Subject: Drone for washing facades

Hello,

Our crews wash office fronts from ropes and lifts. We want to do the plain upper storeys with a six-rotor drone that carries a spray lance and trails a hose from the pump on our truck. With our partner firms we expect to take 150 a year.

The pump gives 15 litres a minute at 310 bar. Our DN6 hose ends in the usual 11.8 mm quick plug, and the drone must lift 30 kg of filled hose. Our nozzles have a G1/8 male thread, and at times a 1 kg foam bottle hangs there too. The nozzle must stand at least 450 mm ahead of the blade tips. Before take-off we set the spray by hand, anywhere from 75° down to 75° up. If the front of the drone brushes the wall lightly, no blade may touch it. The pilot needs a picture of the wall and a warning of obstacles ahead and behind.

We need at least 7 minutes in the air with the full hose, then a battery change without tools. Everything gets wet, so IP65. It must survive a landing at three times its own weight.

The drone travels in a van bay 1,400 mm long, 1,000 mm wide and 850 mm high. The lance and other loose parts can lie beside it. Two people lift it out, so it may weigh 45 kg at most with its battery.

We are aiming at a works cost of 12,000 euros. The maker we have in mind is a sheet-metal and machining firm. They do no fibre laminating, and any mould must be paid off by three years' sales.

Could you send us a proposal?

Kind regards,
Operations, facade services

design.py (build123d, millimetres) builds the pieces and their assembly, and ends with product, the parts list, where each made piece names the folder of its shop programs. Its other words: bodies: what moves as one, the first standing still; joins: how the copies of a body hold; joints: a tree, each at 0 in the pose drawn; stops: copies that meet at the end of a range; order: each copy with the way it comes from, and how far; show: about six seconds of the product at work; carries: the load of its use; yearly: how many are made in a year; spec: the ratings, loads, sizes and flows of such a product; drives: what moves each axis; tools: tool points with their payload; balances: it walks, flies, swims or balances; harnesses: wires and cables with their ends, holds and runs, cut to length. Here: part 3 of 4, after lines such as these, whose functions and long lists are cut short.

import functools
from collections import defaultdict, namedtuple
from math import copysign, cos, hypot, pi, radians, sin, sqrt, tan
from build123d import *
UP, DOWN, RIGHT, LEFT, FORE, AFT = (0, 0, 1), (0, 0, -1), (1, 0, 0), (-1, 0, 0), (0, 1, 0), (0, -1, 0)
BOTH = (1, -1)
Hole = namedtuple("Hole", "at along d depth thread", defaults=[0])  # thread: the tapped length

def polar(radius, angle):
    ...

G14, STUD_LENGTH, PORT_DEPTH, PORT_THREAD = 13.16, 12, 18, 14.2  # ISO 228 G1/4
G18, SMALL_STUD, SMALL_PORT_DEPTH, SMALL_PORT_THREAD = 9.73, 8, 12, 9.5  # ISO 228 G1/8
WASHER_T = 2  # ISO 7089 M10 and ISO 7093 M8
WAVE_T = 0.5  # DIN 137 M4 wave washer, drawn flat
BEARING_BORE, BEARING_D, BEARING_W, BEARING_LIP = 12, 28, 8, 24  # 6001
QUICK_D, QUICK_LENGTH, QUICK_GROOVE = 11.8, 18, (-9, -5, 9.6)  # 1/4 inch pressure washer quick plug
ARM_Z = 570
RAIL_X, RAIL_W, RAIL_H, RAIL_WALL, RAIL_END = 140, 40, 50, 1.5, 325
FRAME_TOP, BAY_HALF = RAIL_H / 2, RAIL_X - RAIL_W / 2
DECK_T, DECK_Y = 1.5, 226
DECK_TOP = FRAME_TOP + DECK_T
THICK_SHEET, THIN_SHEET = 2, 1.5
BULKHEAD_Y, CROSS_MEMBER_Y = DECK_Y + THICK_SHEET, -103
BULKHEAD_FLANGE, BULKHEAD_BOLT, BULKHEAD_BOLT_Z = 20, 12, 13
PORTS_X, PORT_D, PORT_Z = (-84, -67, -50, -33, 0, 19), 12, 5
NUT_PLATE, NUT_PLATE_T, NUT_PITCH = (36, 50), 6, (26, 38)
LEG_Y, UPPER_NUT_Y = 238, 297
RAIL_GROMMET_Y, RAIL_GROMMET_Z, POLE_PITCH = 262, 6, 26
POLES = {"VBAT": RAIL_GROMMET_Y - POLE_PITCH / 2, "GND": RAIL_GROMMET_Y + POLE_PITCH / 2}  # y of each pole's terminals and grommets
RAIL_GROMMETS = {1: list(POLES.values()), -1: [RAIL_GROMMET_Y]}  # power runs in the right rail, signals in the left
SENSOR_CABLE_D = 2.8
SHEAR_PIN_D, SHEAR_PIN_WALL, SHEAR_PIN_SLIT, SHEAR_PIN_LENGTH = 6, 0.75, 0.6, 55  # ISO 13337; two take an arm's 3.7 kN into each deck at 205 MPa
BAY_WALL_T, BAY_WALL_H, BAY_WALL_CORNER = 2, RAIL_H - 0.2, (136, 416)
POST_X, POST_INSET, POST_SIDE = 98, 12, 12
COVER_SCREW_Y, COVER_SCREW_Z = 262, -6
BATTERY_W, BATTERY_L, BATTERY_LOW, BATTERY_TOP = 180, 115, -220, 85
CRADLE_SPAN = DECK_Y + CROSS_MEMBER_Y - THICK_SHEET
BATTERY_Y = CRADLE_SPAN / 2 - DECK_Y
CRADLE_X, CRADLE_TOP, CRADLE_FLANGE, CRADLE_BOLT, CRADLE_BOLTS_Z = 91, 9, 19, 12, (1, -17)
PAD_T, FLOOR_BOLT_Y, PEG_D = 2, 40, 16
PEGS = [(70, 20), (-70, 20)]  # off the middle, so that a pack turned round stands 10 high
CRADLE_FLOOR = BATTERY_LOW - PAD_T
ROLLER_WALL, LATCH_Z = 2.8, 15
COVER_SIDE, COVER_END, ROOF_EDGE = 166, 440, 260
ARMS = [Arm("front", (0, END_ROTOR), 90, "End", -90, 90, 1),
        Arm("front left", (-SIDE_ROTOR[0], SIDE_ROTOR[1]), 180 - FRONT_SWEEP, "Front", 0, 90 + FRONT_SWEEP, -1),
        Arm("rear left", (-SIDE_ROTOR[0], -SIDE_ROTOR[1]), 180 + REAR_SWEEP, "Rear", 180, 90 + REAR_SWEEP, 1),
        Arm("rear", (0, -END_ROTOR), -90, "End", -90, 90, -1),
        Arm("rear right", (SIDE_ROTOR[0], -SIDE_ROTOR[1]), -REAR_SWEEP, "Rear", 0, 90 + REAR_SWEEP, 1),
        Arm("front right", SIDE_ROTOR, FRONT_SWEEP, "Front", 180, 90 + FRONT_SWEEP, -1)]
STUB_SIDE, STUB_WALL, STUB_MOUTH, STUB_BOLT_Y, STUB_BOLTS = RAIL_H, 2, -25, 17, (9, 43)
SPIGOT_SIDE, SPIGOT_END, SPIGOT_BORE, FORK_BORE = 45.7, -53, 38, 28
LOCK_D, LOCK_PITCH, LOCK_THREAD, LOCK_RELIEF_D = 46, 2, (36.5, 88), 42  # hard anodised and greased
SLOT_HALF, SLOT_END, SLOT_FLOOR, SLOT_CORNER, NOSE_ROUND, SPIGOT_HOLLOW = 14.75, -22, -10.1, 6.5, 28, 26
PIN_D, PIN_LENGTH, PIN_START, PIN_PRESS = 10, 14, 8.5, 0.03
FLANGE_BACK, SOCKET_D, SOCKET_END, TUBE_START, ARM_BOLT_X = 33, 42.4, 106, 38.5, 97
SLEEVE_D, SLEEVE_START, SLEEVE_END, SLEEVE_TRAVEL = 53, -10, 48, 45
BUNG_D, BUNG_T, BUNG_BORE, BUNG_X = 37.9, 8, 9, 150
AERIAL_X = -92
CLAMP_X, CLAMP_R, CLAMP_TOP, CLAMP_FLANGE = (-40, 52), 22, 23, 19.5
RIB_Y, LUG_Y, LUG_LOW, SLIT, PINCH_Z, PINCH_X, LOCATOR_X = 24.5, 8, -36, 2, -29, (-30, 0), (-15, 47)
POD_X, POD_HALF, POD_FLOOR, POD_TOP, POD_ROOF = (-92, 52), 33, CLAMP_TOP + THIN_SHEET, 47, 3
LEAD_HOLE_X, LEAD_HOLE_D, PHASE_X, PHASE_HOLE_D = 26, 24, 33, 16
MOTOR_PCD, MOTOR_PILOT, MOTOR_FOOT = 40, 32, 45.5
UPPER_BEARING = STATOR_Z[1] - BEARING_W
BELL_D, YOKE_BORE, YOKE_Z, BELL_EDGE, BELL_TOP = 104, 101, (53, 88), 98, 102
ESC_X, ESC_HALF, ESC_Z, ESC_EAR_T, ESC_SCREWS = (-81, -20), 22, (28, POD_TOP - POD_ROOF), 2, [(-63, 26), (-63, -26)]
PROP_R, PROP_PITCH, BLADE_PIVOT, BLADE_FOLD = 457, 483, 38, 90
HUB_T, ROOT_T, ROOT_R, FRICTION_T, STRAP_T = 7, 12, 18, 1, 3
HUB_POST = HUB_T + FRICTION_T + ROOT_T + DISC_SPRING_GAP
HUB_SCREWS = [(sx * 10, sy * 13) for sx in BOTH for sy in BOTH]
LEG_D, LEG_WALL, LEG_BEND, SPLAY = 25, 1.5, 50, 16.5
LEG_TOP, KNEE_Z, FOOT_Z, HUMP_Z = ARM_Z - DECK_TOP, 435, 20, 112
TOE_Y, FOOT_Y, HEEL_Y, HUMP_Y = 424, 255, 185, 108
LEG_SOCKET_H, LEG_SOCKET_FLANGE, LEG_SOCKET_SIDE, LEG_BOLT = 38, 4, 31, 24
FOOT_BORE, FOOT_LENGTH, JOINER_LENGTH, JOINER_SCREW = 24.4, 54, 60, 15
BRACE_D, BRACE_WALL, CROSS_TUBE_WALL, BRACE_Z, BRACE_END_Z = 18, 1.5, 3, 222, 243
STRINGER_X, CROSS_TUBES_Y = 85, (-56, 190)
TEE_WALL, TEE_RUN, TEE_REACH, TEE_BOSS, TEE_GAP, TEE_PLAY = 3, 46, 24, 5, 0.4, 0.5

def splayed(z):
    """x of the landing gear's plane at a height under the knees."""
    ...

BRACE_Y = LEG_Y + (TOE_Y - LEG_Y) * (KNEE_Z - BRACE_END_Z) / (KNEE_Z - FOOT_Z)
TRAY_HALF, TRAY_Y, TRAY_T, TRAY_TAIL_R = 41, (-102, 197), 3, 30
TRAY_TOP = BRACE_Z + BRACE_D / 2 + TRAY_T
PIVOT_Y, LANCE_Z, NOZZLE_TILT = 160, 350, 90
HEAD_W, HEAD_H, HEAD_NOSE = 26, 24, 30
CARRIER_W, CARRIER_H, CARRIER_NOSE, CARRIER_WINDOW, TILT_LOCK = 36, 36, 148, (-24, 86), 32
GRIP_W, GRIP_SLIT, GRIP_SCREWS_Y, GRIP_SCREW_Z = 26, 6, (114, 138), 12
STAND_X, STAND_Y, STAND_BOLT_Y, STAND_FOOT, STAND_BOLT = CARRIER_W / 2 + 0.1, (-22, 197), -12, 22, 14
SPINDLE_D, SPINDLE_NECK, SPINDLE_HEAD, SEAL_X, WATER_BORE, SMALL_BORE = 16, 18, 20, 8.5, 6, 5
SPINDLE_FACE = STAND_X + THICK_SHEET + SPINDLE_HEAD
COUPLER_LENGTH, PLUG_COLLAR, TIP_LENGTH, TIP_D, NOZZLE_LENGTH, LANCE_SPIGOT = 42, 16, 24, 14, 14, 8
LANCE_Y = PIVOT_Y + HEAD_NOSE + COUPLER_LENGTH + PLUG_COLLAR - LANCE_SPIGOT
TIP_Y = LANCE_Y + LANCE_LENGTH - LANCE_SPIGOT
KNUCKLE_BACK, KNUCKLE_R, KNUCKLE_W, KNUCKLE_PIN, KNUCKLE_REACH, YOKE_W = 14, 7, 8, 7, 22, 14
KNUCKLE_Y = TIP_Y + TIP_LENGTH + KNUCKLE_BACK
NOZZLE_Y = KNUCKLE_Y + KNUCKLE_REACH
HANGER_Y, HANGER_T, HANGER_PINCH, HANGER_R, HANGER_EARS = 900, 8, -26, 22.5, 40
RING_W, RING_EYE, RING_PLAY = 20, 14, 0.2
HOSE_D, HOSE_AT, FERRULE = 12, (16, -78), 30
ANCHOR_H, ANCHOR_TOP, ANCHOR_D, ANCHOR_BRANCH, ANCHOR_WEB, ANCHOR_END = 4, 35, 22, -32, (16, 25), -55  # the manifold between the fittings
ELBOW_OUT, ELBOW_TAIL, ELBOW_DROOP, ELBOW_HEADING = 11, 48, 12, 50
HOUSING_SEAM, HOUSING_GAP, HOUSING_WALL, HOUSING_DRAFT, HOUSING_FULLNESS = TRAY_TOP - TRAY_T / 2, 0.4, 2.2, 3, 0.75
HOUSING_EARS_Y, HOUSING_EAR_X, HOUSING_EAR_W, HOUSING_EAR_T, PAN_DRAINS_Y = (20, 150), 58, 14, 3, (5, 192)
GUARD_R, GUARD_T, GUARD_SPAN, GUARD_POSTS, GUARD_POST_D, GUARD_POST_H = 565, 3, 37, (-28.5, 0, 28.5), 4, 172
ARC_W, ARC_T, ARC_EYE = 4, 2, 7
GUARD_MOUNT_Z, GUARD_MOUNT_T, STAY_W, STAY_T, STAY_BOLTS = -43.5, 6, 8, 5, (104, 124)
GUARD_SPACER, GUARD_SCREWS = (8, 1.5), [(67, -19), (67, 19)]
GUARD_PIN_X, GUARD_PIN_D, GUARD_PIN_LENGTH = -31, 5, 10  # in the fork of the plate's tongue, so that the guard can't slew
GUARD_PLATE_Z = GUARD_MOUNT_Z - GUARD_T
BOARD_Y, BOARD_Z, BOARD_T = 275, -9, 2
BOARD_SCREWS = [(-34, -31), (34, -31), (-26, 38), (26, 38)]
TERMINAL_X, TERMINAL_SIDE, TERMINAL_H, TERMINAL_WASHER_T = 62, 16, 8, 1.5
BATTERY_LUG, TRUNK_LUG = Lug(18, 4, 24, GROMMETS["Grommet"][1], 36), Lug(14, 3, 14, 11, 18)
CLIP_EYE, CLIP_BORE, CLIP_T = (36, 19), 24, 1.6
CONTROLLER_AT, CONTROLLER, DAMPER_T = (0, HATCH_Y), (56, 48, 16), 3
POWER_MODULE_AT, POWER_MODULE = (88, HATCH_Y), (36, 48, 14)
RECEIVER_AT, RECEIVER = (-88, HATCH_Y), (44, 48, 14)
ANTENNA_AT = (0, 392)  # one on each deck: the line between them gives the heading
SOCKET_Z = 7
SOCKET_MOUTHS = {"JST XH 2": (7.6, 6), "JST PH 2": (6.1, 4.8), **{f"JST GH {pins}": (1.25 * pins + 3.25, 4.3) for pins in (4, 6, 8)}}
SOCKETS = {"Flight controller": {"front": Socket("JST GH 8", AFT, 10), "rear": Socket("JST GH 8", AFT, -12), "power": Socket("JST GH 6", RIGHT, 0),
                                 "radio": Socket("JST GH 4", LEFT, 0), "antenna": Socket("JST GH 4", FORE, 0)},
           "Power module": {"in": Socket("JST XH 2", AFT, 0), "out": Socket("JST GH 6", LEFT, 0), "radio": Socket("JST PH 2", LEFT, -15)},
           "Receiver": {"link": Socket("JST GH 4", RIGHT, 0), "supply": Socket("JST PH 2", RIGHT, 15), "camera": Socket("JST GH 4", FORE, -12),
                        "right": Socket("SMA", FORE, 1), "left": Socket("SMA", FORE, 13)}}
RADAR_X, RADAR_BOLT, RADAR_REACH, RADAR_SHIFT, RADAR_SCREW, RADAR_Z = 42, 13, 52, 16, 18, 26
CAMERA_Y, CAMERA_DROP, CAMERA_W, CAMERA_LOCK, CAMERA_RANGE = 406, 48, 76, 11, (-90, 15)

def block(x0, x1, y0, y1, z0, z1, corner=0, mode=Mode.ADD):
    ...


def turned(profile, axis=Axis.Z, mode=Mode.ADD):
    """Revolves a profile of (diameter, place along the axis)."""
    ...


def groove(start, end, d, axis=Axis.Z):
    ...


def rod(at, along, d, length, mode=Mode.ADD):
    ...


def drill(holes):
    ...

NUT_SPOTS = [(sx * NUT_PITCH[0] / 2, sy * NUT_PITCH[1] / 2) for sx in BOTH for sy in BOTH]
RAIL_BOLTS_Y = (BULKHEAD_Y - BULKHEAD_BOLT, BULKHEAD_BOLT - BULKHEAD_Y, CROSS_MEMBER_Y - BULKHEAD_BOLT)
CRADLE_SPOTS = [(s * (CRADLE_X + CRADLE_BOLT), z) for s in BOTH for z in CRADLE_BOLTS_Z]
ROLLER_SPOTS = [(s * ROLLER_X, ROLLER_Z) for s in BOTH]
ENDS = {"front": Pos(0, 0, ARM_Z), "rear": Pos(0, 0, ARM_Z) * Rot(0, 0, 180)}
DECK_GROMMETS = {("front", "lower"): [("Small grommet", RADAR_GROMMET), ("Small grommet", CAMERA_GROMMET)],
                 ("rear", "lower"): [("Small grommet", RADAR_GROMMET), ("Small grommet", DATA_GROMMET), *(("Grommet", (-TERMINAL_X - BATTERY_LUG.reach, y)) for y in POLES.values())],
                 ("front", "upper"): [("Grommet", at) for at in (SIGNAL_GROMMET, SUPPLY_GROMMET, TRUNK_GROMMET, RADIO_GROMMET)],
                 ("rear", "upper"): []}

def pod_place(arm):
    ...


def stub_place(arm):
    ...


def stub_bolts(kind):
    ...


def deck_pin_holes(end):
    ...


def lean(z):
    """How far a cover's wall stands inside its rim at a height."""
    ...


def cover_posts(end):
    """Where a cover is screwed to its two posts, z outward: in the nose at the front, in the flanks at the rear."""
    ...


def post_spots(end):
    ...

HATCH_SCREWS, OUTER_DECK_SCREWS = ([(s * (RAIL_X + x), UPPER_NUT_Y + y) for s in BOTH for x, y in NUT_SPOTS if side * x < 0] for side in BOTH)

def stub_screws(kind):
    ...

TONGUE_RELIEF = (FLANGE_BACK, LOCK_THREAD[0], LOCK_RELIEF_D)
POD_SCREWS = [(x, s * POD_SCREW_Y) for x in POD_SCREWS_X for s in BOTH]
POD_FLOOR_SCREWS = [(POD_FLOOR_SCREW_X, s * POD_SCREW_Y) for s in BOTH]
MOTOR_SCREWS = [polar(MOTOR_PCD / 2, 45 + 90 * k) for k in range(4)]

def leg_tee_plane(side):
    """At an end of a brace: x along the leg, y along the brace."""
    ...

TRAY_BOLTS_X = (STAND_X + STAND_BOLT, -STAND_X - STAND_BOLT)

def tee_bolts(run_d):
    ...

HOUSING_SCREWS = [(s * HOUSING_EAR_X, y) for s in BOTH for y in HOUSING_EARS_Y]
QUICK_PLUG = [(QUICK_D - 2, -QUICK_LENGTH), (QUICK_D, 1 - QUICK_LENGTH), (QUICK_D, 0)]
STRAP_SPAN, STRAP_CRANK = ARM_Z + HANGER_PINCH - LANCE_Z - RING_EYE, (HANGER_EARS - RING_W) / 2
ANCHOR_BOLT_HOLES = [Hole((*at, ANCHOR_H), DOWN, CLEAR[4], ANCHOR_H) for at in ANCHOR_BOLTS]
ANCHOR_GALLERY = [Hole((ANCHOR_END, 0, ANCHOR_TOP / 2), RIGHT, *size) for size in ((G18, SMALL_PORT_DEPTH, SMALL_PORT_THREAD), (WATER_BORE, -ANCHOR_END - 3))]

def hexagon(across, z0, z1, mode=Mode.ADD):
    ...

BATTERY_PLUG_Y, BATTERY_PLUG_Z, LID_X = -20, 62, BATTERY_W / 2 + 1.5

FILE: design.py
def make_battery():
    x, y = BATTERY_W / 2, BATTERY_L / 2
    with BuildPart() as battery:
        block(-x, x, -y, y, BATTERY_LOW, 40, 6)
        block(-LID_X, LID_X, -y - 1.5, y + 1.5, 40, BATTERY_TOP, 7)
        chamfer(battery.edges().group_by(Axis.Z)[-1], 3)
        block(12 - x, x - 12, 10 - y, y - 10, BATTERY_TOP - 5, BATTERY_TOP, 8, Mode.SUBTRACT)
        block(-30, 30, 24, 42, BATTERY_TOP - 5, BATTERY_TOP - 3, 4)  # charge display and button
        with BuildSketch(Plane.XZ.offset(y - 1), Plane.XZ.offset(-y - 1)):  # sunk side panels
            with Locations((0, -86)):
                RectangleRounded(BATTERY_W - 50, 204, 6)
            with Locations(*((s * (x - 18), BATTERY_LOW + 12) for s in BOTH)):  # over the foot's screws
                RectangleRounded(16, 14, 3)
        extrude(amount=2, mode=Mode.SUBTRACT)
        for z, half_x, half_y in ((BATTERY_LOW + 24, x, y), (57, LID_X, y + 1.5)):  # seams of foot and lid
            with BuildSketch(Plane.XY.offset(z)):
                Rectangle(2 * half_x, 2 * half_y)
                RectangleRounded(2 * half_x - 2, 2 * half_y - 2, 6, mode=Mode.SUBTRACT)
            extrude(amount=1.5, mode=Mode.SUBTRACT)
        with BuildSketch(Plane.YZ.offset(-LID_X)):  # cover of the service port
            with Locations((0, 71)):
                RectangleRounded(36, 18, 5)
        extrude(amount=1, mode=Mode.SUBTRACT)
        with BuildSketch(Plane.XZ):  # handle
            with BuildLine(mode=Mode.PRIVATE) as bow:
                ThreePointArc((8 - x, BATTERY_TOP - 4), (0, BATTERY_TOP + 30), (x - 8, BATTERY_TOP - 4))
            SlotArc(bow.edge(), 7)
        extrude(amount=13, both=True)
        for peg in PEGS:
            rod((*peg, BATTERY_LOW), DOWN, PEG_D, 4)
            with Locations((*peg, BATTERY_LOW - 7)):
                Cone(PEG_D / 2 - 4, PEG_D / 2, 6)
        for s in BOTH:
            block(s * 80 - 3, s * 80 + 3, 0.5 - CRADLE_SPAN / 2, CRADLE_SPAN / 2 - 0.5, -25, 57)  # guide ribs
        block(LID_X - 12, LID_X, BATTERY_PLUG_Y - 15, BATTERY_PLUG_Y + 15, BATTERY_PLUG_Z - 8, BATTERY_PLUG_Z + 8, mode=Mode.SUBTRACT)
        drill([Hole((0, y, LATCH_Z), AFT, 7, 9)])  # blind socket for the latch screw
    return battery.part


def make_battery_plug():
    with BuildPart() as plug:
        block(0, 22, -19, 19, -12, 26, 4)
        block(-12, 0, -15, 15, -8, 8)
    return plug.part


def socket_plane(size, socket):
    out = Vector(socket.out)
    across = Vector(UP).cross(out)
    return Plane(out * abs(out.dot(Vector(size))) / 2 + across * socket.offset + (0, 0, SOCKET_Z), x_dir=across, z_dir=out)


def make_avionics_case(size, sockets):
    width, length, height = size
    with BuildPart() as case:
        block(-width / 2, width / 2, -length / 2, length / 2, 0, height, 3)
        chamfer(case.edges().group_by(Axis.Z)[-1], 1.5)
        for socket in sockets.values():
            with BuildSketch(socket_plane(size, socket)):
                Circle(3.2) if socket.plug == "SMA" else Rectangle(*SOCKET_MOUTHS[socket.plug])
            extrude(amount=-4, mode=Mode.SUBTRACT)
    return case.part


def make_damping_pad():
    with BuildPart() as pad:
        with BuildSketch():
            RectangleRounded(CONTROLLER[0] - 4, CONTROLLER[1] - 4, 4)
            RectangleRounded(26, 18, 4, mode=Mode.SUBTRACT)
        extrude(amount=DAMPER_T)
    return pad.part


def make_satellite_antenna():
    with BuildPart() as antenna:
        turned([(0, 0), (22, 0), (22, 2), (8, 4), (8, 8), (50, 8), (50, 17), (40, 22), (0, 22)])
    return antenna.part


def make_aerial():
    with BuildPart() as aerial:
        turned([(0, 8), (8, 8), (8, 0), (13, 0), (13, -12), (9, -18), (8, -103), (5, -106), (0, -106)])
    return aerial.part


def make_radar():
    with BuildPart() as radar:
        block(-32, 32, -34, 34, 0, 24, 5)
        chamfer(radar.edges().group_by(Axis.Z)[-1], 2)
        drill(Hole((s * RADAR_SCREW, 0, 0), UP, 4, 8) for s in BOTH)
    return radar.part


def make_camera():
    with BuildPart() as camera:
        with BuildSketch(Plane.YZ):
            RectangleRounded(36, 32, 8)
        extrude(amount=CAMERA_W / 2, both=True)
        rod((0, 0, 0), FORE, 20, 25)  # lens between two lamps
        for s in BOTH:
            rod((s * 25, 0, 0), FORE, 15, 20)
            drill(Hole((s * CAMERA_W / 2, y, 0), (-s, 0, 0), d, 8) for y, d in ((0, 4), (-CAMERA_LOCK, 3)))
    return camera.part


G14_STUD = [(WATER_BORE, -STUD_LENGTH), (G14 - 1.5, -STUD_LENGTH), (G14, 0.8 - STUD_LENGTH), (G14, 0)]
G18_STUD = [(SMALL_BORE, -SMALL_STUD), (G18 - 1, -SMALL_STUD), (G18, 0.5 - SMALL_STUD), (G18, 0)]


def locking_balls():
    for k in range(6):
        add(Pos(*polar(QUICK_D / 2 + 1.1, 60 * k), COUPLER_LENGTH + QUICK_GROOVE[0] + 1.2) * Rot(0, 0, 60 * k) * Solid.make_sphere(1.5))


def make_quick_coupler(locked=False):
    with BuildPart() as coupler:
        turned([*G14_STUD, (17, 0), (17, 22), (23, 22), (23, COUPLER_LENGTH - 2), (17, COUPLER_LENGTH), (WATER_BORE, COUPLER_LENGTH)])
        hexagon(19, 0, 12)
        drill([Hole((0, 0, COUPLER_LENGTH), DOWN, QUICK_D + 0.15, QUICK_LENGTH), Hole((0, 0, 0), UP, WATER_BORE, 12)])
        if locked:
            locking_balls()
    return coupler.part


def make_nozzle_yoke():
    half, gap = YOKE_W / 2, KNUCKLE_W + 0.1
    with BuildPart() as yoke:
        turned([*G18_STUD, (SMALL_BORE, 0)])
        hexagon(13, 0, 5)
        block(-half, half, -4, 4, 5, KNUCKLE_BACK)
        rod((-half, 0, KNUCKLE_BACK), RIGHT, 2 * KNUCKLE_R, YOKE_W)
        block(-gap / 2, gap / 2, -YOKE_W, YOKE_W, KNUCKLE_BACK - KNUCKLE_W / 2 - 0.2, 2 * KNUCKLE_BACK, mode=Mode.SUBTRACT)
        drill([Hole((-gap / 2, 0, KNUCKLE_BACK), RIGHT, 2 * KNUCKLE_R + 0.1, gap), Hole((-half, 0, KNUCKLE_BACK), RIGHT, KNUCKLE_PIN, YOKE_W), Hole((0, 0, 0), UP, SMALL_BORE, KNUCKLE_BACK)])
    return yoke.part


def make_nozzle_socket():
    with BuildPart() as socket:
        turned([(0, 0), (KNUCKLE_W - 0.2, 0), (KNUCKLE_W - 0.2, 8), (13, 10), (13, KNUCKLE_REACH), (0, KNUCKLE_REACH)])
        rod((-KNUCKLE_W / 2, 0, 0), RIGHT, 2 * KNUCKLE_R, KNUCKLE_W)
        rod((-YOKE_W / 2 - 0.5, 0, 0), RIGHT, KNUCKLE_PIN - 0.04, YOKE_W + 1)
        drill([Hole((0, 0, KNUCKLE_REACH), DOWN, G18, SMALL_PORT_THREAD), Hole((0, 0, KNUCKLE_REACH), DOWN, SMALL_BORE, KNUCKLE_REACH + KNUCKLE_R)])
    return socket.part


def make_nozzle():
    with BuildPart() as nozzle:
        turned([*G18_STUD, (12, 0), (12, 5), (14, 5), (15, NOZZLE_LENGTH), (11, NOZZLE_LENGTH), (6, 9), (1.4, 9), (1.4, 7), (SMALL_BORE, 5)])
        hexagon(13, 0, 5)
        drill([Hole((0, 0, 0), UP, SMALL_BORE, 5)])
    return nozzle.part


def make_pressure_gauge():
    """Its dial looks toward -y."""
    with BuildPart() as gauge:
        rod((0, -8, 24), FORE, 28, 16)
        fillet(gauge.edges().filter_by(GeomType.CIRCLE), 1.5)
        turned([(0, -STUD_LENGTH), *G14_STUD[1:], (10, 0), (10, 14), (0, 14)])
        hexagon(14, 0, 7)
        drill([Hole((0, -8, 24), FORE, 23, 1)])
    return gauge.part


def make_relief_valve():
    with BuildPart() as valve:
        turned([(0, -STUD_LENGTH), *G14_STUD[1:], (16, 0), (16, 34), (13, 37), (0, 37)])
        hexagon(19, 0, 10)
        hexagon(17, 26, 32)  # lock nut of its setting
        drill([Hole((0, 0, 37), DOWN, WATER_BORE, 12)])
    return valve.part


def make_gallery_plug():
    with BuildPart() as plug:
        turned([(0, -SMALL_STUD), *G18_STUD[1:], (14, 0), (14, 1.5), (0, 1.5)])
        hexagon(10, 1.5, 7)
    return plug.part


def make_hose_plug():
    with BuildPart() as plug:
        turned([(5, -QUICK_LENGTH), *QUICK_PLUG, (16, 2), (16, FERRULE), (5, FERRULE)])
        groove(*QUICK_GROOVE)
    return plug.part


def make_hose_elbow():
    with BuildPart() as elbow:
        turned([*G14_STUD, (WATER_BORE, 0)])
        block(-9, 9, -9, 9, 0, ELBOW_OUT + 9, 3)
        rod((0, 0, ELBOW_OUT), RIGHT, 11, ELBOW_TAIL)
        rod((ELBOW_TAIL, 0, ELBOW_OUT), LEFT, 16, FERRULE)  # crimped ferrule
        drill([Hole((0, 0, 0), UP, WATER_BORE, ELBOW_OUT + 4), Hole((0, 0, ELBOW_OUT), RIGHT, 5, ELBOW_TAIL)])
    return elbow.part


# Putting it together: each copy gets its place, its body and its step

places, bodies = defaultdict(list), defaultdict(list, frame=[])
order, joins, joints, stops, drives = [], [], [], [], []


def point(frame, *at):
    return [round(v, 3) for v in (frame * Pos(*at)).position]


def direction(frame, along=UP):
    return [round(v, 6) for v in (frame * Pos(*along)).position - frame.position]


def facing(frame, at, z, x=None):
    return frame * Location(Plane(at, x_dir=x, z_dir=z))


def fit(steps, piece, *spots, come=UP, travel=60, body="frame"):
    """Adds copies of a piece; each comes from its own direction `come`. Gives their names."""
    names, by_way = [], defaultdict(list)
    for spot in spots:
        places[piece].append(spot)
        names.append(f"{piece}-{len(places[piece])}")
        by_way[tuple(direction(spot, come))].append(names[-1])
    bodies[body] += names
    steps += [{"put": put, "from": list(way), "travel": travel} for way, put in by_way.items()]
    return names if len(names) > 1 else names[0]


def fit_group(steps, name, group, way, travel):
    steps += [{"group": name, "steps": group}, {"put": ["@" + name], "from": list(way), "travel": travel}]


def screw(steps, head, d, length, *spots, grip=None, body="frame"):
    """Screws, and with a grip their lock nuts. Those without a nut are set in medium threadlocker."""
    names = fit(steps, f"{head} screw M{d}x{length}", *spots, travel=length + 2, body=body)
    if grip:
        fit(steps, f"Lock nut M{d}", *(spot * Pos(0, 0, -grip) * Rot(180, 0, 0) for spot in spots), travel=length - grip + 1, body=body)
    return names


def join(kind, first, others):
    joins.extend([first, other, kind] for other in ([others] if isinstance(others, str) else others))


def joint(name, kind, on, moves, frame, axis=UP, **more):
    joints.append({"name": name, "type": kind, "on": on, "moves": moves, "at": point(frame, 0, 0, 0), "axis": direction(frame, axis), **more})


FLOOR, CENTRE = Location(), ENDS["front"]
BATTERY_PLACE = CENTRE * Pos(0, BATTERY_Y, 0)
PLUG_PLACE = BATTERY_PLACE * Pos(LID_X, BATTERY_PLUG_Y, BATTERY_PLUG_Z)
PIVOT = Pos(0, PIVOT_Y, LANCE_Z)
ELBOW_PLACE = facing(PIVOT, (SPINDLE_FACE, 0, 0), RIGHT, (0, *polar(-1, ELBOW_DROOP)))
ANCHOR_PLACE = Pos(*HOSE_AT, TRAY_TOP)
FEED_ELBOW_PLACE = ANCHOR_PLACE * Pos(0, 0, ANCHOR_TOP) * Rot(0, 0, ELBOW_HEADING)
STRAP_PLACES = [facing(CENTRE, (s * HANGER_EARS / 2, HANGER_Y, HANGER_PINCH), (s, 0, 0), DOWN) for s in BOTH]
RING_PLACE = facing(FLOOR, (0, HANGER_Y, LANCE_Z), FORE, LEFT)
RING_SEAT = STRAP_PLACES[0] * Pos(STRAP_SPAN, 0, THICK_SHEET - STRAP_CRANK)
HOSE_PLUG_PLACE = facing(ANCHOR_PLACE, (0, 0, -COUPLER_LENGTH), DOWN)
HATCH_TOP = CENTRE * Pos(0, 0, DECK_TOP + DECK_T)
HANGER_PLACE = facing(CENTRE, (0, HANGER_Y + HANGER_T / 2, 0), AFT, RIGHT)
CAMERA_PLACE = CENTRE * Pos(0, CAMERA_Y, -DECK_TOP - CAMERA_DROP)
BRACES = {end: frame * Pos(0, BRACE_Y, BRACE_Z - ARM_Z) for end, frame in ENDS.items()}
RADARS = {end: facing(brace, (RADAR_X + RADAR_SHIFT, RADAR_REACH, BRACE_D / 2 + RADAR_Z), FORE, LEFT) for end, brace in BRACES.items()}
bungs, lugs, cover_seats = {}, {}, defaultdict(list)


def rail_at(end, side):
    """The rail on a side of an end's frame."""
    return "Right rail-1" if (side > 0) == (end == "front") else "Left rail-1"


def fit_board(end, frame, feet):
    """The trunk's lugs are bolted on top of the battery's, so that each board carries only its own three arms."""
    steps, seats = [], {net: CENTRE * Pos(TERMINAL_X, y if end == "front" else -y, BOARD_Z + BOARD_T) for net, y in POLES.items()}
    join("solder", fit(steps, "Distribution board", frame * Pos(0, BOARD_Y, BOARD_Z)), fit(steps, "Power terminal", *seats.values(), travel=20))
    fit_group(order, f"{end} board", steps, UP, 60)
    screw(order, "Button", 3, 8, *(foot * Pos(0, 0, BOARD_Z + BOARD_T) for foot in feet))
    for net, seat in seats.items():
        seat *= Pos(0, 0, TERMINAL_H)
        for piece, lug in [("Battery lug", BATTERY_LUG)] * (end == "rear") + [("Trunk lug", TRUNK_LUG)]:
            lugs[piece, end, net] = fit(order, piece, seat), seat
            seat *= Pos(0, 0, lug.t)
        fit(order, "Terminal washer", seat, travel=10)
        screw(order, "Cap", 6, 16 if end == "rear" else 12, seat * Pos(0, 0, TERMINAL_WASHER_T))

def fit_rail(name, side):
    steps = []
    fit(steps, name, CENTRE * Pos(side * RAIL_X, 0, 0))
    fit(steps, "Crush tube", *(facing(CENTRE, (side * BAY_HALF, y, k * BULKHEAD_BOLT_Z), UP, (side, 0, 0)) for y in RAIL_BOLTS_Y for k in BOTH), come=LEFT)
    fit(steps, "Grommet", *(facing(CENTRE, (side * (BAY_HALF + RAIL_WALL / 2), k * y, RAIL_GROMMET_Z), (-side, 0, 0)) for y in RAIL_GROMMETS[side] for k in BOTH), travel=10)
    fit_group(order, name.lower(), steps, (side, 0, 0), 60)


def build_frame():
    outer, inside = RAIL_X + RAIL_W / 2, FRAME_TOP - RAIL_WALL
    fit_rail("Right rail", 1)
    for end, frame in ENDS.items():
        bulkhead = fit(order, f"{end.title()} bulkhead", facing(frame, (0, BULKHEAD_Y, 0), AFT, RIGHT), come=FORE)
        if end == "front":
            join("snap", bulkhead, fit(order, "Port plug", *(facing(frame, (x, DECK_Y, PORT_Z), AFT) for x in PORTS_X), travel=12))  # each flange on a ring of sealant
    member = fit(order, "Cross member", facing(CENTRE, (0, CROSS_MEMBER_Y, 0), AFT, RIGHT), come=FORE)
    join("press", member, fit(order, "Clinch nut", facing(CENTRE, (0, CROSS_MEMBER_Y - THICK_SHEET, LATCH_Z), AFT), travel=10))
    fit_rail("Left rail", -1)
    screw(order, "Cap", 4, 50, *(facing(CENTRE, (s * outer, y, k * BULKHEAD_BOLT_Z), (s, 0, 0)) for s in BOTH for y in RAIL_BOLTS_Y for k in BOTH), grip=RAIL_W + THICK_SHEET)
    cradle = []
    floor = fit(cradle, "Cradle floor", BATTERY_PLACE * Pos(0, 0, CRADLE_FLOOR) * Rot(0, 180, 0))
    join("glue", floor, fit(cradle, "Battery pad", BATTERY_PLACE * Pos(0, 0, CRADLE_FLOOR)))
    sides = [facing(BATTERY_PLACE, (s * CRADLE_X, 0, 0), (s, 0, 0), (0, s, 0)) for s in BOTH]
    fit(cradle, "Cradle side", *sides)
    screw(cradle, "Button", 4, 10, *(side * Pos(s * FLOOR_BOLT_Y, CRADLE_FLOOR - CRADLE_BOLT, THIN_SHEET) for side in sides for s in BOTH), grip=2 * THIN_SHEET)
    fit_group(order, "cradle", cradle, DOWN, 50)
    webs = [(CROSS_MEMBER_Y, FORE), (-BULKHEAD_Y, AFT)]
    screw(order, "Button", 4, 10, *(facing(CENTRE, (x, y, z), out, UP) for y, out in webs for x, z in CRADLE_SPOTS), grip=THICK_SHEET + THIN_SHEET)
    for side, (x, z) in zip(("right", "left"), ROLLER_SPOTS):
        roller, name, axis = [], f"{side} roller", facing(BATTERY_PLACE, (x, 0, z), FORE)
        fit(roller, "Roller axle", axis)
        fit(roller, "Guide roller", axis * Rot(0, 90, 0), come=RIGHT, travel=130, body=name)
        fit_group(order, name, roller, UP, 30)
        screw(order, "Button", 4, 10, *(facing(CENTRE, (x, y, z), out) for y, out in webs))
        joint(name, "hinge", "frame", name, axis)
    for end, frame in ENDS.items():
        for s in BOTH:
            cover_seats[end].append(fit(order, "Rivet nut", facing(frame, (s * outer, COVER_SCREW_Y, COVER_SCREW_Z), (s, 0, 0)), travel=12))
            join("crimp", rail_at(end, s), cover_seats[end][-1])
            plates = [frame * Pos(s * RAIL_X, y, z) for y, z in ((LEG_Y, -inside), (UPPER_NUT_Y, inside - NUT_PLATE_T))]
            join("glue", rail_at(end, s), fit(order, "Nut plate", *plates, come=FORE, travel=120))  # drawn to the wall by two spare screws while the epoxy sets
        fit(order, f"{end.title()} lower deck", frame * Pos(0, 0, -DECK_TOP), come=DOWN, travel=20)
        sockets = [frame * Pos(s * RAIL_X, LEG_Y, -DECK_TOP) * Rot(180, 0, 0) for s in BOTH]
        fit(order, "Leg socket", *sockets, travel=20)
        screw(order, "Button", 4, 12, *(socket * Pos(x, y, LEG_SOCKET_FLANGE) for socket in sockets for x, y in NUT_SPOTS))
        cover_seats[end] += fit(order, "Deck post", *(facing(frame, (*at, 0), UP, seat.z_dir.cross(Vector(UP))) for at, seat in zip(post_spots(end), cover_posts(end))))
        screw(order, "Button", 4, 10, *(facing(frame, (*at, -DECK_TOP), DOWN) for at in post_spots(end)))
        for grommet, at in DECK_GROMMETS[end, "lower"]:
            fit(order, grommet, frame * Pos(*at, DECK_T / 2 - DECK_TOP), travel=10)
        feet = [frame * Pos(x, BOARD_Y + y, 0) for x, y in BOARD_SCREWS]
        fit(order, "Standoff", *(foot * Pos(0, 0, -FRAME_TOP) for foot in feet))
        screw(order, "Button", 3, 8, *(facing(foot, (0, 0, -DECK_TOP), DOWN) for foot in feet))
        fit_board(end, frame, feet)


def clamp_tee(piece, run_d, frame, *tubes):
    halves = [frame, frame * Rot(0, 180, 0)]
    for half in fit(order, piece, *halves, travel=20):
        join("clamp", half, tubes)
    fit(order, "Tee screw", *(half * Pos(*tee_bolts(run_d)[0], TEE_BOSS) for half in halves), travel=30)


legs, braces = {}, {}


def build_landing_gear():
    for (end, frame), (other, other_frame) in zip(ENDS.items(), reversed(ENDS.items())):
        hoop, skid = [], frame * Pos(splayed(FOOT_Z), 0, FOOT_Z - ARM_Z)
        ends = [facing(skid, (0, s * FOOT_Y, 0), (0, s, 0), RIGHT) for s in BOTH]
        tops = [frame * Pos(RAIL_X, LEG_Y, -DECK_TOP), other_frame * Pos(-RAIL_X, LEG_Y, -DECK_TOP)]
        fit(hoop, "Skid", skid)
        fit(hoop, "Skid joiner", *ends, travel=35)
        fit(hoop, "Foot", *ends)
        legs[end, 1] = fit(hoop, "Right-hand leg", tops[0], come=FORE, travel=35)
        legs[other, -1] = fit(hoop, "Left-hand leg", tops[1], come=FORE, travel=35)
        screw(hoop, "Cap", 4, 20, *(facing(joiner, (LEG_D / 2, 0, s * JOINER_SCREW), RIGHT) for joiner in ends for s in BOTH))
        fit_group(order, "right hoop" if end == "front" else "left hoop", hoop, DOWN, 45)
        for top, s in zip(tops, BOTH):
            seat, under = facing(top, (s * LEG_SOCKET_SIDE / 2, 0, -LEG_BOLT), (s, 0, 0), AFT), CLIP_T * ((end, s) == ("front", -1))
            if under:
                fit(order, "Cable clip", seat, travel=40)
            screw(order, "Button", 5, 40, seat * Pos(0, 0, under), grip=LEG_SOCKET_SIDE + under)
    for end, brace in BRACES.items():
        braces[end] = fit(order, "Brace", brace, come=FORE)
        for s in BOTH:
            clamp_tee("Leg tee half", LEG_D, brace * leg_tee_plane(s).location, legs[end, s], braces[end])
    stringers = {}
    for s in BOTH:
        stringers[s] = fit(order, "Stringer", Pos(s * STRINGER_X, 0, BRACE_Z) * Rot(0, 0, 90), come=DOWN, travel=30)
        for end, k in zip(BRACES, BOTH):
            clamp_tee("Tube tee half", BRACE_D, BRACES[end] * Pos(k * s * STRINGER_X, 0, 0) * Rot(0, 0, 180), braces[end], stringers[s])
    for y in CROSS_TUBES_Y:
        tube = fit(order, "Cross tube", Pos(0, y, BRACE_Z), come=DOWN, travel=30)
        for s in BOTH:
            clamp_tee("Tube tee half", BRACE_D, Pos(s * STRINGER_X, y, BRACE_Z) * Rot(0, 0, s * 90), stringers[s], tube)


def build_pod(steps, arm):
    pod, link, rotor = pod_place(arm), f"{arm.name} arm", f"{arm.name} rotor"
    base = fit(steps, "Motor base", pod, body=link)
    for z in (UPPER_BEARING, MOTOR_FOOT):
        if z == MOTOR_FOOT:
            fit(steps, "Bearing spacer", pod * Pos(0, 0, z + BEARING_W), come=DOWN, body=link)
            fit(steps, "Inner spacer", pod * Pos(0, 0, z + BEARING_W), come=DOWN, body=rotor)
        join("glue", base, fit(steps, "Bearing outer ring", pod * Pos(0, 0, z), come=DOWN, body=link))
        steps[-1]["put"].append(fit([], "Bearing inner ring", pod * Pos(0, 0, z), body=rotor))
    stator = fit(steps, "Stator", pod, body=link)
    join("glue", base, stator)
    spinning = []
    bell = fit(spinning, "Motor bell", pod * Rot(0, 0, 90), body=rotor)
    join("press", fit(spinning, "Motor shaft", pod, travel=70, body=rotor), bell)
    magnets = fit(spinning, "Magnet ring", pod, come=DOWN, body=rotor)
    join("glue", bell, magnets)
    fit_group(steps, f"{arm.name} bell", spinning, UP, 60)  # balanced to G6.3 with putty under its rim
    fit(steps, "Shaft retainer", facing(pod, (0, 0, MOTOR_FOOT), DOWN), travel=10, body=rotor)
    screw(steps, "Button", 5, 10, facing(pod, (0, 0, MOTOR_FOOT - 1.2), DOWN), body=rotor)
    fit(steps, "Pod housing", pod, come=DOWN, travel=30, body=link)
    screw(steps, "Button", 4, 10, *(facing(pod, (x, y, POD_TOP - POD_ROOF), DOWN) for x, y in MOTOR_SCREWS), body=link)
    fit(steps, "Phase grommet", pod * Pos(PHASE_X, 0, 0), come=DOWN, travel=30, body=link)
    fit(steps, "Speed controller", pod, come=DOWN, body=link)  # on heat paste
    screw(steps, "Button", 3, 8, *(facing(pod, (x, y, ESC_Z[1] - ESC_EAR_T), DOWN) for x, y in ESC_SCREWS), body=link)
    fit(steps, "Pod floor", pod * Pos(0, 0, CLAMP_TOP), come=DOWN, travel=10, body=link)
    screw(steps, "Button", 4, 10, *(facing(pod, (x, y, CLAMP_TOP), DOWN) for x, y in POD_FLOOR_SCREWS), body=link)
    clamp = fit(steps, "Pod clamp", pod, come=DOWN, travel=10, body=link)
    if arm.name != "front":
        screw(steps, "Cap", 4, 16, *(facing(pod, (x, y, CLAMP_FLANGE), DOWN) for x, y in POD_SCREWS), body=link)
    fit(steps, "Lamp", pod, come=RIGHT, travel=15, body=link)
    joint(rotor, "hinge", link, rotor, pod * Pos(0, 0, UPPER_BEARING))
    drives.append({"joint": rotor, "by": [stator, magnets], "rated": 5, "peak": 12, "speed": 4000 * 6, "brake": False})
    return clamp


UNLOCKED = 360 * SLEEVE_TRAVEL / LOCK_PITCH
LANCE_OUT, GUARD_OUT = 1400, 120


def ready_to_fold(arm):
    taken_off = {"lance": LANCE_OUT, "guard": GUARD_OUT} if arm.name == "front" else {}
    return {f"{arm.name} lock": UNLOCKED, f"{arm.name} blade 1": BLADE_FOLD, f"{arm.name} blade 2": -BLADE_FOLD, **taken_off}


def build_arm(arm):
    steps, root = [], []
    pod, stub_frame, link, lock = pod_place(arm), stub_place(arm), f"{arm.name} arm", f"{arm.name} lock"
    hinge = stub_frame * Rot(arm.roll, 0, 0)
    clamp = build_pod(steps, arm)
    tube = fit(steps, f"{arm.kind} arm tube", hinge, come=LEFT, travel=120, body=link)
    join("clamp", clamp, tube)
    screw(steps, "Button", 3, 6, *(facing(pod, (x, s * RIB_Y, 0), (0, s, 0)) for x in LOCATOR_X for s in BOTH), body=link)
    screw(steps, "Cap", 4, 16, *(facing(pod, (x, LUG_Y, PINCH_Z), FORE) for x in PINCH_X), body=link)
    bungs[arm.name] = [fit(steps, "Cable bung", facing(stub_frame, (BUNG_X, 0, 0), LEFT), travel=BUNG_X, body=link)]
    if arm.name == "front":
        fit(steps, "Guard spacer", *(pod * Pos(x, y, CLAMP_FLANGE) * Rot(0, 90, 0) for x, y in POD_SCREWS), come=RIGHT, body=link)
        mount = fit(steps, "Guard mount", pod * Pos(0, 0, GUARD_MOUNT_Z), come=DOWN, travel=20, body=link)
        join("press", mount, fit(steps, "Guard pin", facing(pod, (GUARD_PIN_X, 0, GUARD_MOUNT_Z + GUARD_MOUNT_T), DOWN), travel=12, body=link))
        screw(steps, "Cap", 4, 75, *(facing(pod, (x, y, GUARD_MOUNT_Z), DOWN) for x, y in POD_SCREWS), body=link)
        join("clamp", fit(steps, "Lance hanger", HANGER_PLACE, travel=400, body=link), tube)
        fit(steps, "Hanger strap", STRAP_PLACES[1], travel=20, body=link)
        fit(steps, "Lance ring", RING_PLACE, come=LEFT, travel=20, body=link)
        fit(steps, "Hanger strap", STRAP_PLACES[0], travel=20, body=link)
        screw(steps, "Cap", 4, 50, STRAP_PLACES[0] * Pos(0, 0, THICK_SHEET), grip=HANGER_EARS + 2 * THICK_SHEET, body=link)
        screw(steps, "Cap", 4, 30, RING_SEAT, grip=RING_W + 2 * THICK_SHEET, body=link)
    fork = fit(root, "Hinge fork", hinge)
    join("glue", fork, fit(root, "Thrust washer", *(facing(hinge, (0, 0, s * SLOT_HALF), (0, 0, -s), RIGHT) for s in BOTH), come=RIGHT))
    tongue = fit(root, "Hinge tongue", hinge, come=RIGHT, body=link)
    join("press", fork, fit(root, "Hinge pin", *(facing(hinge, (0, 0, s * PIN_START), (0, 0, s)) for s in BOTH), travel=20))
    fit(root, "Sleeve brake ring", facing(hinge, (sum(TONGUE_RELIEF[:2]) / 2, 0, 0), RIGHT), travel=80, body=link)  # greased, it drags the sleeve with 0.9 N m
    sleeve = fit(root, "Lock sleeve", hinge, come=RIGHT, travel=140, body=lock)
    bungs[arm.name].append(fit(root, "Cable bung", facing(stub_frame, (SPIGOT_END + BUNG_T, 0, 0), LEFT), travel=20))
    for seat, bung in zip((tube, fork), bungs[arm.name]):
        join("glue", seat, bung)
    join("glue", fork, fit(root, f"{arm.kind} stub", stub_frame, come=LEFT, travel=35))
    screw(root, "Button", 4, 10, *(facing(stub_frame, at, -Vector(along)) for at, along in stub_screws(arm.kind)))
    if arm.kind == "Front":
        fit(root, "Aerial nut", stub_frame * Pos(AERIAL_X, 0, STUB_WALL - STUB_SIDE / 2), come=LEFT, travel=130)
        fit(root, "Aerial", stub_frame * Pos(AERIAL_X, 0, -STUB_SIDE / 2), come=DOWN, travel=12)
    fit(root, "Stub crush tube", *(facing(stub_frame, (x, y, 0), LEFT, UP) for x, y in stub_bolts(arm.kind)), come=RIGHT)
    fit_group(steps, f"{arm.name} hinge", root, direction(hinge, LEFT), 80)
    join("glue", tongue, tube)
    cross = facing(hinge, (ARM_BOLT_X, SOCKET_D / 2, 0), FORE, UP)
    fit(steps, "Bolt sleeve", cross * Rot(0, 90, 0), come=LEFT, travel=45, body=link)
    screw(steps, "Button", 5, 50, cross, grip=SOCKET_D, body=link)  # a safety pin behind the bond: its nut is only run up
    nut = f"Lock nut M5-{len(places['Lock nut M5'])}"
    fit_group(order, link, steps, UP, 60)
    joint(f"{arm.name} fold", "hinge", "frame", link, hinge, range=[0, arm.fold], after=ready_to_fold(arm), holds_by=[sleeve, fork])
    joint(lock, "screw", link, lock, hinge, RIGHT, pitch=LOCK_PITCH, range=[0, UNLOCKED])
    stops.extend({"joint": name, "at": at, "between": pair} for name, at, pair in ((f"{arm.name} fold", 0, [tongue, fork]), (lock, 0, [sleeve, fork]), (lock, UNLOCKED, [sleeve, nut])))


def close_decks():
    for end, frame in ENDS.items():
        walls = [fit(order, f"{end.title()} {kind} wall", facing(frame, (0, 0, -s * BAY_WALL_H / 2), (0, 0, s), (s, 0, 0)), come=(0, 0, s)) for kind in ("nose", "flank") for s in BOTH]
        for plate in (f"{end.title()} lower deck-1", fit(order, f"{end.title()} upper deck", frame * Pos(0, 0, FRAME_TOP))):
            join("glue", plate, [*walls, f"{end.title()} bulkhead-1"])  # a bead of sealant all round each
        for grommet, at in DECK_GROMMETS[end, "upper"]:
            fit(order, grommet, frame * Pos(*at, DECK_TOP - DECK_T / 2), travel=10)
        spots = [*OUTER_DECK_SCREWS, *HATCH_SCREWS * (end == "rear"), *post_spots(end)]
        screw(order, "Button", 4, 10, *(frame * Pos(*at, DECK_TOP) for at in spots))
    fit(order, "Camera bracket", CENTRE * Pos(0, CAMERA_Y, -DECK_TOP) * Rot(0, 180, 0), travel=20)
    for arm in ARMS:
        under = THIN_SHEET if arm.name == "front" else 0
        screw(order, "Cap", 4, 60, *(facing(stub_place(arm), (x, y, -DECK_TOP - under), DOWN) for x, y in stub_bolts(arm.kind)), grip=2 * DECK_TOP + under)
    for end, frame in ENDS.items():
        seats = [frame * Pos(*hole.at[:2], -SHEAR_PIN_LENGTH / 2) for hole in deck_pin_holes(end)]  # both chamfers stand outside the decks
        pins = fit(order, "Shear pin", *seats)
        for level in ("lower", "upper"):
            join("press", f"{end.title()} {level} deck-1", pins)
        fills = fit([], "Pin sealant", *seats)
        order.append({"put": fills, "in_place": "poured"})
        for pin, fill in zip(pins, fills):
            join("glue", pin, fill)


def fit_avionics():
    hatch = fit(order, "Deck hatch", CENTRE * Pos(0, 0, DECK_TOP))
    screw(order, "Button", 4, 12, *(HATCH_TOP * Pos(*at) for at in HATCH_SCREWS))
    pad = fit(order, "Damping pad", HATCH_TOP * Pos(*CONTROLLER_AT))
    join("glue", pad, fit(order, "Flight controller", HATCH_TOP * Pos(*CONTROLLER_AT, DAMPER_T)))
    join("glue", hatch, [pad, *(fit(order, piece, HATCH_TOP * Pos(*at)) for piece, at in (("Power module", POWER_MODULE_AT), ("Receiver", RECEIVER_AT)))])
    for end, frame in ENDS.items():
        join("glue", f"{end.title()} upper deck-1", fit(order, "Satellite antenna", frame * Pos(*ANTENNA_AT, DECK_TOP)))
    for end, brace in BRACES.items():
        seat = brace * Pos(RADAR_X, 0, BRACE_D / 2)
        fit(order, "Radar bracket", seat, travel=20)
        screw(order, "Cap", 4, 30, *(seat * Pos(s * RADAR_BOLT, 0, THICK_SHEET) for s in BOTH), grip=THICK_SHEET + BRACE_D)
        fit(order, "Radar", RADARS[end], travel=20)
        screw(order, "Button", 4, 8, *(facing(RADARS[end], (s * RADAR_SCREW, 0, -THICK_SHEET), DOWN) for s in BOTH))
    camera, ear = fit(order, "Camera", CAMERA_PLACE, come=DOWN, body="camera"), CAMERA_W / 2 + THIN_SHEET
    pivots = [facing(CAMERA_PLACE, (s * ear, 0, 0), (s, 0, 0)) for s in BOTH]
    fit(order, "Wave washer M4", *pivots, travel=10, body="camera")
    screw(order, "Button", 4, 8, *(pivot * Pos(0, 0, WAVE_T) for pivot in pivots), body="camera")
    locks = screw(order, "Button", 3, 8, *(facing(CAMERA_PLACE, (s * ear, -CAMERA_LOCK, 0), (s, 0, 0)) for s in BOTH), body="camera")
    joint("camera aim", "hinge", "frame", "camera", CAMERA_PLACE, RIGHT, range=list(CAMERA_RANGE), holds_by=[camera, "Camera bracket-1"])
    stops.extend({"joint": "camera aim", "at": at, "between": [locks[0], "Camera bracket-1"]} for at in CAMERA_RANGE)


def build_lance():
    tray = Pos(0, 0, TRAY_TOP)
    fit(order, "Tray", tray * Pos(0, 0, -TRAY_T), travel=20)
    stand, swivel, spindle = [], [], []
    carrier = fit(stand, "Lance carrier", PIVOT)
    fit(swivel, "Swivel head", PIVOT)
    fit(swivel, "Quick coupler", facing(PIVOT, (0, HEAD_NOSE, 0), FORE), travel=15)
    fit_group(stand, "swivel", swivel, UP, 40)
    fit(stand, "Left cheek", facing(PIVOT, (-STAND_X, 0, 0), LEFT, AFT), travel=20)
    fit(stand, "Right cheek", facing(PIVOT, (STAND_X, 0, 0), RIGHT, FORE), travel=20)
    fit(spindle, "Swivel spindle", PIVOT)
    for s in BOTH:
        fit(spindle, "O-ring", facing(PIVOT, (s * SEAL_X, 0, 0), LEFT))
    fit_group(stand, "spindle", spindle, RIGHT, 65)
    outer = STAND_X + THICK_SHEET
    stud = facing(PIVOT, (-outer, 0, 0), LEFT)
    fit(stand, "Washer M10", stud, travel=20)
    fit(stand, "Lock nut M10", stud * Pos(0, 0, WASHER_T), travel=20)
    locks = [facing(PIVOT, (s * outer, -TILT_LOCK, 0), (s, 0, 0), UP) for s in BOTH]
    fit(stand, "Clamp washer", *locks, travel=10)
    # Drawn to 22 N m it holds 170 N m between the cheeks; with the lance in its ring, bottle and square jet ask 37
    screw(stand, "Cap", 8, 55, locks[0] * Pos(0, 0, WASHER_T), grip=2 * (outer + WASHER_T))
    order.extend([{"group": "lance stand", "steps": stand}, {"put": ["@lance stand"], "path": [[0, 0, 20], [0, -110, 0], [400, 0, 0]]}])
    for y, foot in zip(CROSS_TUBES_Y, (0, THICK_SHEET)):
        screw(order, "Cap", 4, 30, *(tray * Pos(x, y, foot) for x in TRAY_BOLTS_X), grip=foot + TRAY_T + BRACE_D)
    screw(order, "Button", 4, 12, *(tray * Pos(x, STAND_BOLT_Y, THICK_SHEET) for x in TRAY_BOLTS_X), grip=THICK_SHEET + TRAY_T)
    fit(order, "Hose anchor", ANCHOR_PLACE, travel=20)
    screw(order, "Cap", 4, 16, *(ANCHOR_PLACE * Pos(*hole.at) for hole in ANCHOR_BOLT_HOLES), grip=ANCHOR_H + TRAY_T)
    fit(order, "Gallery plug", facing(ANCHOR_PLACE, ANCHOR_GALLERY[0].at, LEFT), travel=12)
    fit(order, "Hose elbow", FEED_ELBOW_PLACE, travel=15)
    fit(order, "Pressure gauge", ANCHOR_PLACE * Pos(ANCHOR_BRANCH, 0, ANCHOR_TOP), travel=15)
    fit(order, "Relief valve", facing(ANCHOR_PLACE, (ANCHOR_BRANCH, 0, 0), DOWN, RIGHT), travel=15)
    inlet = fit(order, "Inlet coupler", facing(ANCHOR_PLACE, (0, 0, 0), DOWN), travel=15)
    seam = Pos(0, 0, HOUSING_SEAM)
    fit(order, "Spray hood", seam, travel=400)
    fit(order, "Spray pan", seam * Rot(0, 180, 0))
    screw(order, "Cap", 4, 16, *(tray * Pos(*at, HOUSING_EAR_T) for at in HOUSING_SCREWS), grip=TRAY_T + 2 * HOUSING_EAR_T)
    fit(order, "Hose elbow", ELBOW_PLACE, travel=15)
    join("snap", inlet, fit(order, "Hose plug", HOSE_PLUG_PLACE, travel=25))
    lance = []
    tube = fit(lance, "Lance tube", Pos(0, LANCE_Y, LANCE_Z) * Rot(0, 0, 90), body="lance")
    along = lambda y: facing(FLOOR, (0, y, LANCE_Z), FORE, RIGHT)
    join("weld", tube, [fit(lance, "Lance plug", along(PIVOT_Y + HEAD_NOSE + COUPLER_LENGTH), come=DOWN, travel=15, body="lance"), fit(lance, "Lance tip", along(TIP_Y), travel=15, body="lance")])
    join("glue", tube, fit(lance, "Lance saddle", along(HANGER_Y) * Rot(0, 0, 180), come=DOWN, travel=720, body="lance"))
    yoke = fit(lance, "Nozzle yoke", along(TIP_Y + TIP_LENGTH), travel=15, body="lance")
    socket = fit([], "Nozzle socket", along(KNUCKLE_Y), body="nozzle")
    lance[-1]["put"].append(socket)
    fit(lance, "Nozzle", along(NOZZLE_Y), travel=15, body="nozzle")
    fit_group(order, "lance", lance, FORE, 800)  # through its ring
    screw(order, "Cap", 5, 25, *(facing(PIVOT, (GRIP_W / 2, y, GRIP_SCREW_Z), RIGHT) for y in GRIP_SCREWS_Y))  # they hold the lance against rolling with 22 N m
    # The nozzle's knuckle is set before flight and aims the jet through 180 degrees, from straight down to straight up. The lance itself stays level.
    joint("lance", "slide", "frame", "lance", along(PIVOT_Y + GRIP_SCREWS_Y[0]), range=[0, LANCE_OUT], comes_out=True,
          holds_by=[carrier, tube])  # and by the coupler's balls
    joint("nozzle tilt", "hinge", "lance", "nozzle", along(KNUCKLE_Y), RIGHT, range=[-NOZZLE_TILT, NOZZLE_TILT], holds_by=[yoke, socket])


def fit_covers():
    head = lean(COVER_SCREW_Z) - 0.4
    for end, frame in ENDS.items():
        join("glue", f"{end.title()} upper deck-1", fit(order, f"{end.title()} cover seal", frame * Pos(0, 0, DECK_TOP)))
        sides = [facing(frame, (0, COVER_SCREW_Y, COVER_SCREW_Z), (s, 0, 0)) for s in BOTH]
        posts = [frame * seat.location for seat in cover_posts(end)]
        washers = fit(order, "Cover washer", *(p * Pos(0, 0, RAIL_X + RAIL_W / 2 + 0.5) for p in sides), *(p * Pos(0, 0, POST_SIDE / 2 - POST_INSET) for p in posts), travel=10)
        for seat, washer in zip(cover_seats[end], washers):
            join("glue", seat, washer)
        fit(order, f"{end.title()} cover", frame, travel=120)
        screw(order, "Button", 4, 12, *(p * Pos(0, 0, COVER_SIDE - head) for p in sides), *(p * Pos(0, 0, -head) for p in posts))


def fit_propeller(arm):
    hub, rotor = pod_place(arm) * Pos(0, 0, BELL_TOP) * Rot(0, 0, 90), f"{arm.name} rotor"
    fit(order, "Propeller hub", hub, travel=10, body=rotor)
    screw(order, "Cap", 4, 16, *(hub * Pos(x, y, HUB_T) for x, y in HUB_SCREWS), body=rotor)
    pivots = [hub * Rot(0, 0, angle) * Pos(BLADE_PIVOT, 0, 0) for angle in (0, 180)]
    fit(order, "Friction washer", *(pivot * Pos(0, 0, HUB_T) for pivot in pivots), travel=15, body=rotor)
    for k, pivot in enumerate(pivots, 1):
        name, root = f"{arm.name} blade {k}", pivot * Pos(0, 0, HUB_T + FRICTION_T + ROOT_T / 2)
        copy = fit(order, "Anticlockwise blade" if arm.spin > 0 else "Clockwise blade", root, travel=30, body=name)
        spring = fit(order, "Disc spring", root * Pos(0, 0, ROOT_T / 2), travel=15, body=rotor)
        joint(name, "hinge", rotor, name, root, range=[-BLADE_FOLD, BLADE_FOLD], holds_by=[spring, copy])
    fit(order, "Hub strap", hub * Pos(0, 0, HUB_POST), travel=10, body=rotor)
    screw(order, "Cap", 6, 12, *(pivot * Pos(0, 0, HUB_POST + STRAP_T) for pivot in pivots), body=rotor)


def fit_guard():
    steps, plate, link = [], pod_place(ARMS[0]) * Pos(0, 0, GUARD_PLATE_Z), "guard"
    rays = [plate * Rot(0, 0, angle) for angle in GUARD_POSTS]
    hub = fit(steps, "Guard plate", plate, body=link)
    fit(steps, "Guard stay", *(ray * Pos(0, 0, -STAY_T) for ray in rays), come=DOWN, travel=10, body=link)
    screw(steps, "Button", 3, 16, *(ray * Pos(r, 0, GUARD_T) for ray in rays for r in STAY_BOLTS), grip=GUARD_T + STAY_T, body=link)
    fit(steps, "Guard arc", plate, travel=10, body=link)
    fit(steps, "Guard post", *(ray * Pos(GUARD_R, 0, ARC_T) for ray in rays), travel=10, body=link)
    screw(steps, "Button", 2.5, 12, *(facing(ray, (GUARD_R, 0, -STAY_T), DOWN) for ray in rays), body=link)
    fit(steps, "Guard arc", plate * Pos(0, 0, ARC_T + GUARD_POST_H), travel=10, body=link)
    screw(steps, "Button", 2.5, 8, *(ray * Pos(GUARD_R, 0, 2 * ARC_T + GUARD_POST_H) for ray in rays), body=link)
    fit_group(order, link, steps, FORE, GUARD_OUT)
    knobs = screw(order, "Thumb", 5, 12, *(facing(plate, (x, y, 0), DOWN) for x, y in GUARD_SCREWS), body="front arm")
    joint(link, "slide", "front arm", link, plate * Pos(GUARD_SCREWS[0][0], 0, 0), RIGHT, range=[0, GUARD_OUT], comes_out=True, holds_by=[knobs[0], hub])


def fit_battery():
    battery = fit(order, "Battery", BATTERY_PLACE, travel=350)
    screw(order, "Thumb", 5, 12, facing(CENTRE, (0, CROSS_MEMBER_Y, LATCH_Z), FORE))
    join("press", battery, fit(order, "Battery plug", PLUG_PLACE, come=RIGHT, travel=15))  # held by its sprung contacts and pulled by hand


build_frame()
build_landing_gear()
for each in ARMS:
    build_arm(each)
close_decks()
fit_avionics()
build_lance()
fit_covers()
for each in ARMS:
    fit_propeller(each)
fit_guard()
fit_battery()
joints.sort(key=lambda j: j["on"] != "frame")


# VBAT  51.8 V (58.8 V full) from the battery, which has its own fuse and switch. Pulling its plug cuts every drive.
#       163 A in a hover at full load, 198 A with all drives at their rating, 588 A for seconds. Battery lead to the rear board's terminals, from there
#       the power trunk in the right rail to the front board's, and one XT90 and one arm lead to each speed controller (33 A; 98 A for seconds).
# AUX   VBAT behind each board's 2 A fuse: to the board's converter, and by the avionics supply to the power module.
# +5V   3 A from the power module to the flight controller, and from its CAN sockets to the two satellite antennas.
# +12V  3 A from the power module by the radio supply to receiver and camera; 0.5 A from each board's converter to its radar.
# Motors: each on the speed controller in its pod, by three plugged phase leads; sensorless, no brake. Throttle: flight controller, signal trunk, board, arm lead.
# Battery: its board sends cell voltages, current, heat and charge on isolated CAN, and the power module the bus voltage on I2C. From these the
#       flight controller warns the pilot, limits the lasting current, and flies home and lands on a low pack.
# Lamps: 12 V from each speed controller. Radars and satellite antennas: CAN. Receiver: serial, with one coax to each aerial and the camera's cable.
FULL_VOLTS, ARM_AMPS, PHASE_AMPS, AVIONICS_AMPS = 58.8, 33, 43, 0.6
CAN_NETS = ["CANH", "CANL", "GND"]
ANTENNA_NETS, RADAR_NETS = ["+5V", *CAN_NETS], ["+12V", *CAN_NETS]
TRUNK_NETS = ["PWM1", "PWM2", "PWM3", "GND", *ANTENNA_NETS]
ARM_PORTS = {-1: ("J3", "J6", "PWM1"), 0: ("J4", "J7", "PWM2"), 1: ("J5", "J8", "PWM3")}
BOARDS = {"front": "Distribution board-1", "rear": "Distribution board-2"}
UNITS = {"Flight controller": (CONTROLLER_AT, DAMPER_T, CONTROLLER), "Power module": (POWER_MODULE_AT, 0, POWER_MODULE), "Receiver": (RECEIVER_AT, 0, RECEIVER)}
COLOURS = {"GND": "black", "VBAT": "red", "+12V": "orange", "+5V": "red", "CANH": "yellow", "CANL": "green", "PWM1": "white", "PWM2": "grey", "PWM3": "violet",
           "TX>RX": "blue", "RX>TX": "brown", "SBUS": "white", "SCL": "blue", "SDA": "brown", "D+": "green", "D-": "white"}
CUT_LENGTHS = {"phase leads": [61], "lamp lead": [88], "End arm lead": [445, 203, 55, 41, 120], "Front arm lead": [495, 203, 165, 76, 160], "Rear arm lead": [575, 203, 95, 80, 165],
               "battery lead": [290, 270, 72, 72, 175, 250], "VBAT trunk": [572], "GND trunk": [632], "front signal trunk": [60], "rear signal trunk": [850], "avionics supply": [85],
               "controller supply": [37], "radio link": [33], "radio supply": [145], "front antenna cable": [22], "rear antenna cable": [150], "left aerial cable": [265],
               "right aerial cable": [410], "camera cable": [235], "radar cable": [175, 86, 305], "lance hose": [179], "supply hose": [153]}
harnesses = []


def wire_end(copy, by, frame, at, out, row=FORE):
    return {"on": copy, "by": by, "at": point(frame, *at), "out": direction(frame, out), "row": direction(frame, row)}


def on_board(end, reference, **more):
    return {"board": BOARDS[end], "ref": reference, **more}

def on_unit(unit, name, **more):
    at, raised, size = UNITS[unit]
    socket = SOCKETS[unit][name]
    return wire_end(f"{unit}-1", socket.plug, HATCH_TOP * Pos(*at, raised) * socket_plane(size, socket).location, (0, 0, 0), UP, RIGHT) | more


def on_lug(piece, end, net):
    copy, seat = lugs[piece, end, net]
    at, out = ((BATTERY_LUG.reach, 0, BATTERY_LUG.t - BATTERY_LUG.length), DOWN) if piece == "Battery lug" else ((TRUNK_LUG.reach + TRUNK_LUG.length, 0, TRUNK_LUG.d / 2), RIGHT)
    return wire_end(BOARDS[end], "ring M6", seat, at, out) | {"drawn": copy}


def breakout(frame, at, along):
    return {"at": point(frame, *at), "along": direction(frame, Vector(along).normalized())}


def hold(how, copy, frame, at, along):
    return {how: copy, **breakout(frame, at, along)}


def cable(kind, d, nets):
    return {"kind": kind, "d": d, "from": "a", "to": "b", "cores": [[net, str(pin), str(pin), COLOURS[net], 0.6 if net[0] in "+G" else 0.02] for pin, net in enumerate(nets, 1)]}


def sensor_cable(nets):
    return cable(f"{len(nets)}x0.08 twisted-pair cable", SENSOR_CABLE_D, nets)


def pair(size, amps, plus="VBAT", colour="red"):
    return [[plus, "a.1", "b.1", f"{size} {colour}", amps], ["GND", "a.2", "b.2", f"{size} black", amps]]


def harness(name, after, frame, ends, *ways, holds=None, like=None, covers=(), **content):
    """ways: ends, holds and points in the frame, in turn; like: the harness whose cut lengths it shares; covers: of the first ways."""
    runs, lengths, covers = [], iter(CUT_LENGTHS[like or name]), iter(covers)
    for *way, last in ways:
        run, cover = [], next(covers, None)
        for stop in way:
            run += [stop, next(lengths)] if isinstance(stop, str) else [point(frame, *stop)]
        runs.append({"via": [*run, last], "cover": cover} if cover else [*run, last])
    harnesses.append({"name": name, "after": after, "ends": ends, "holds": holds or {}, "runs": runs, **content})
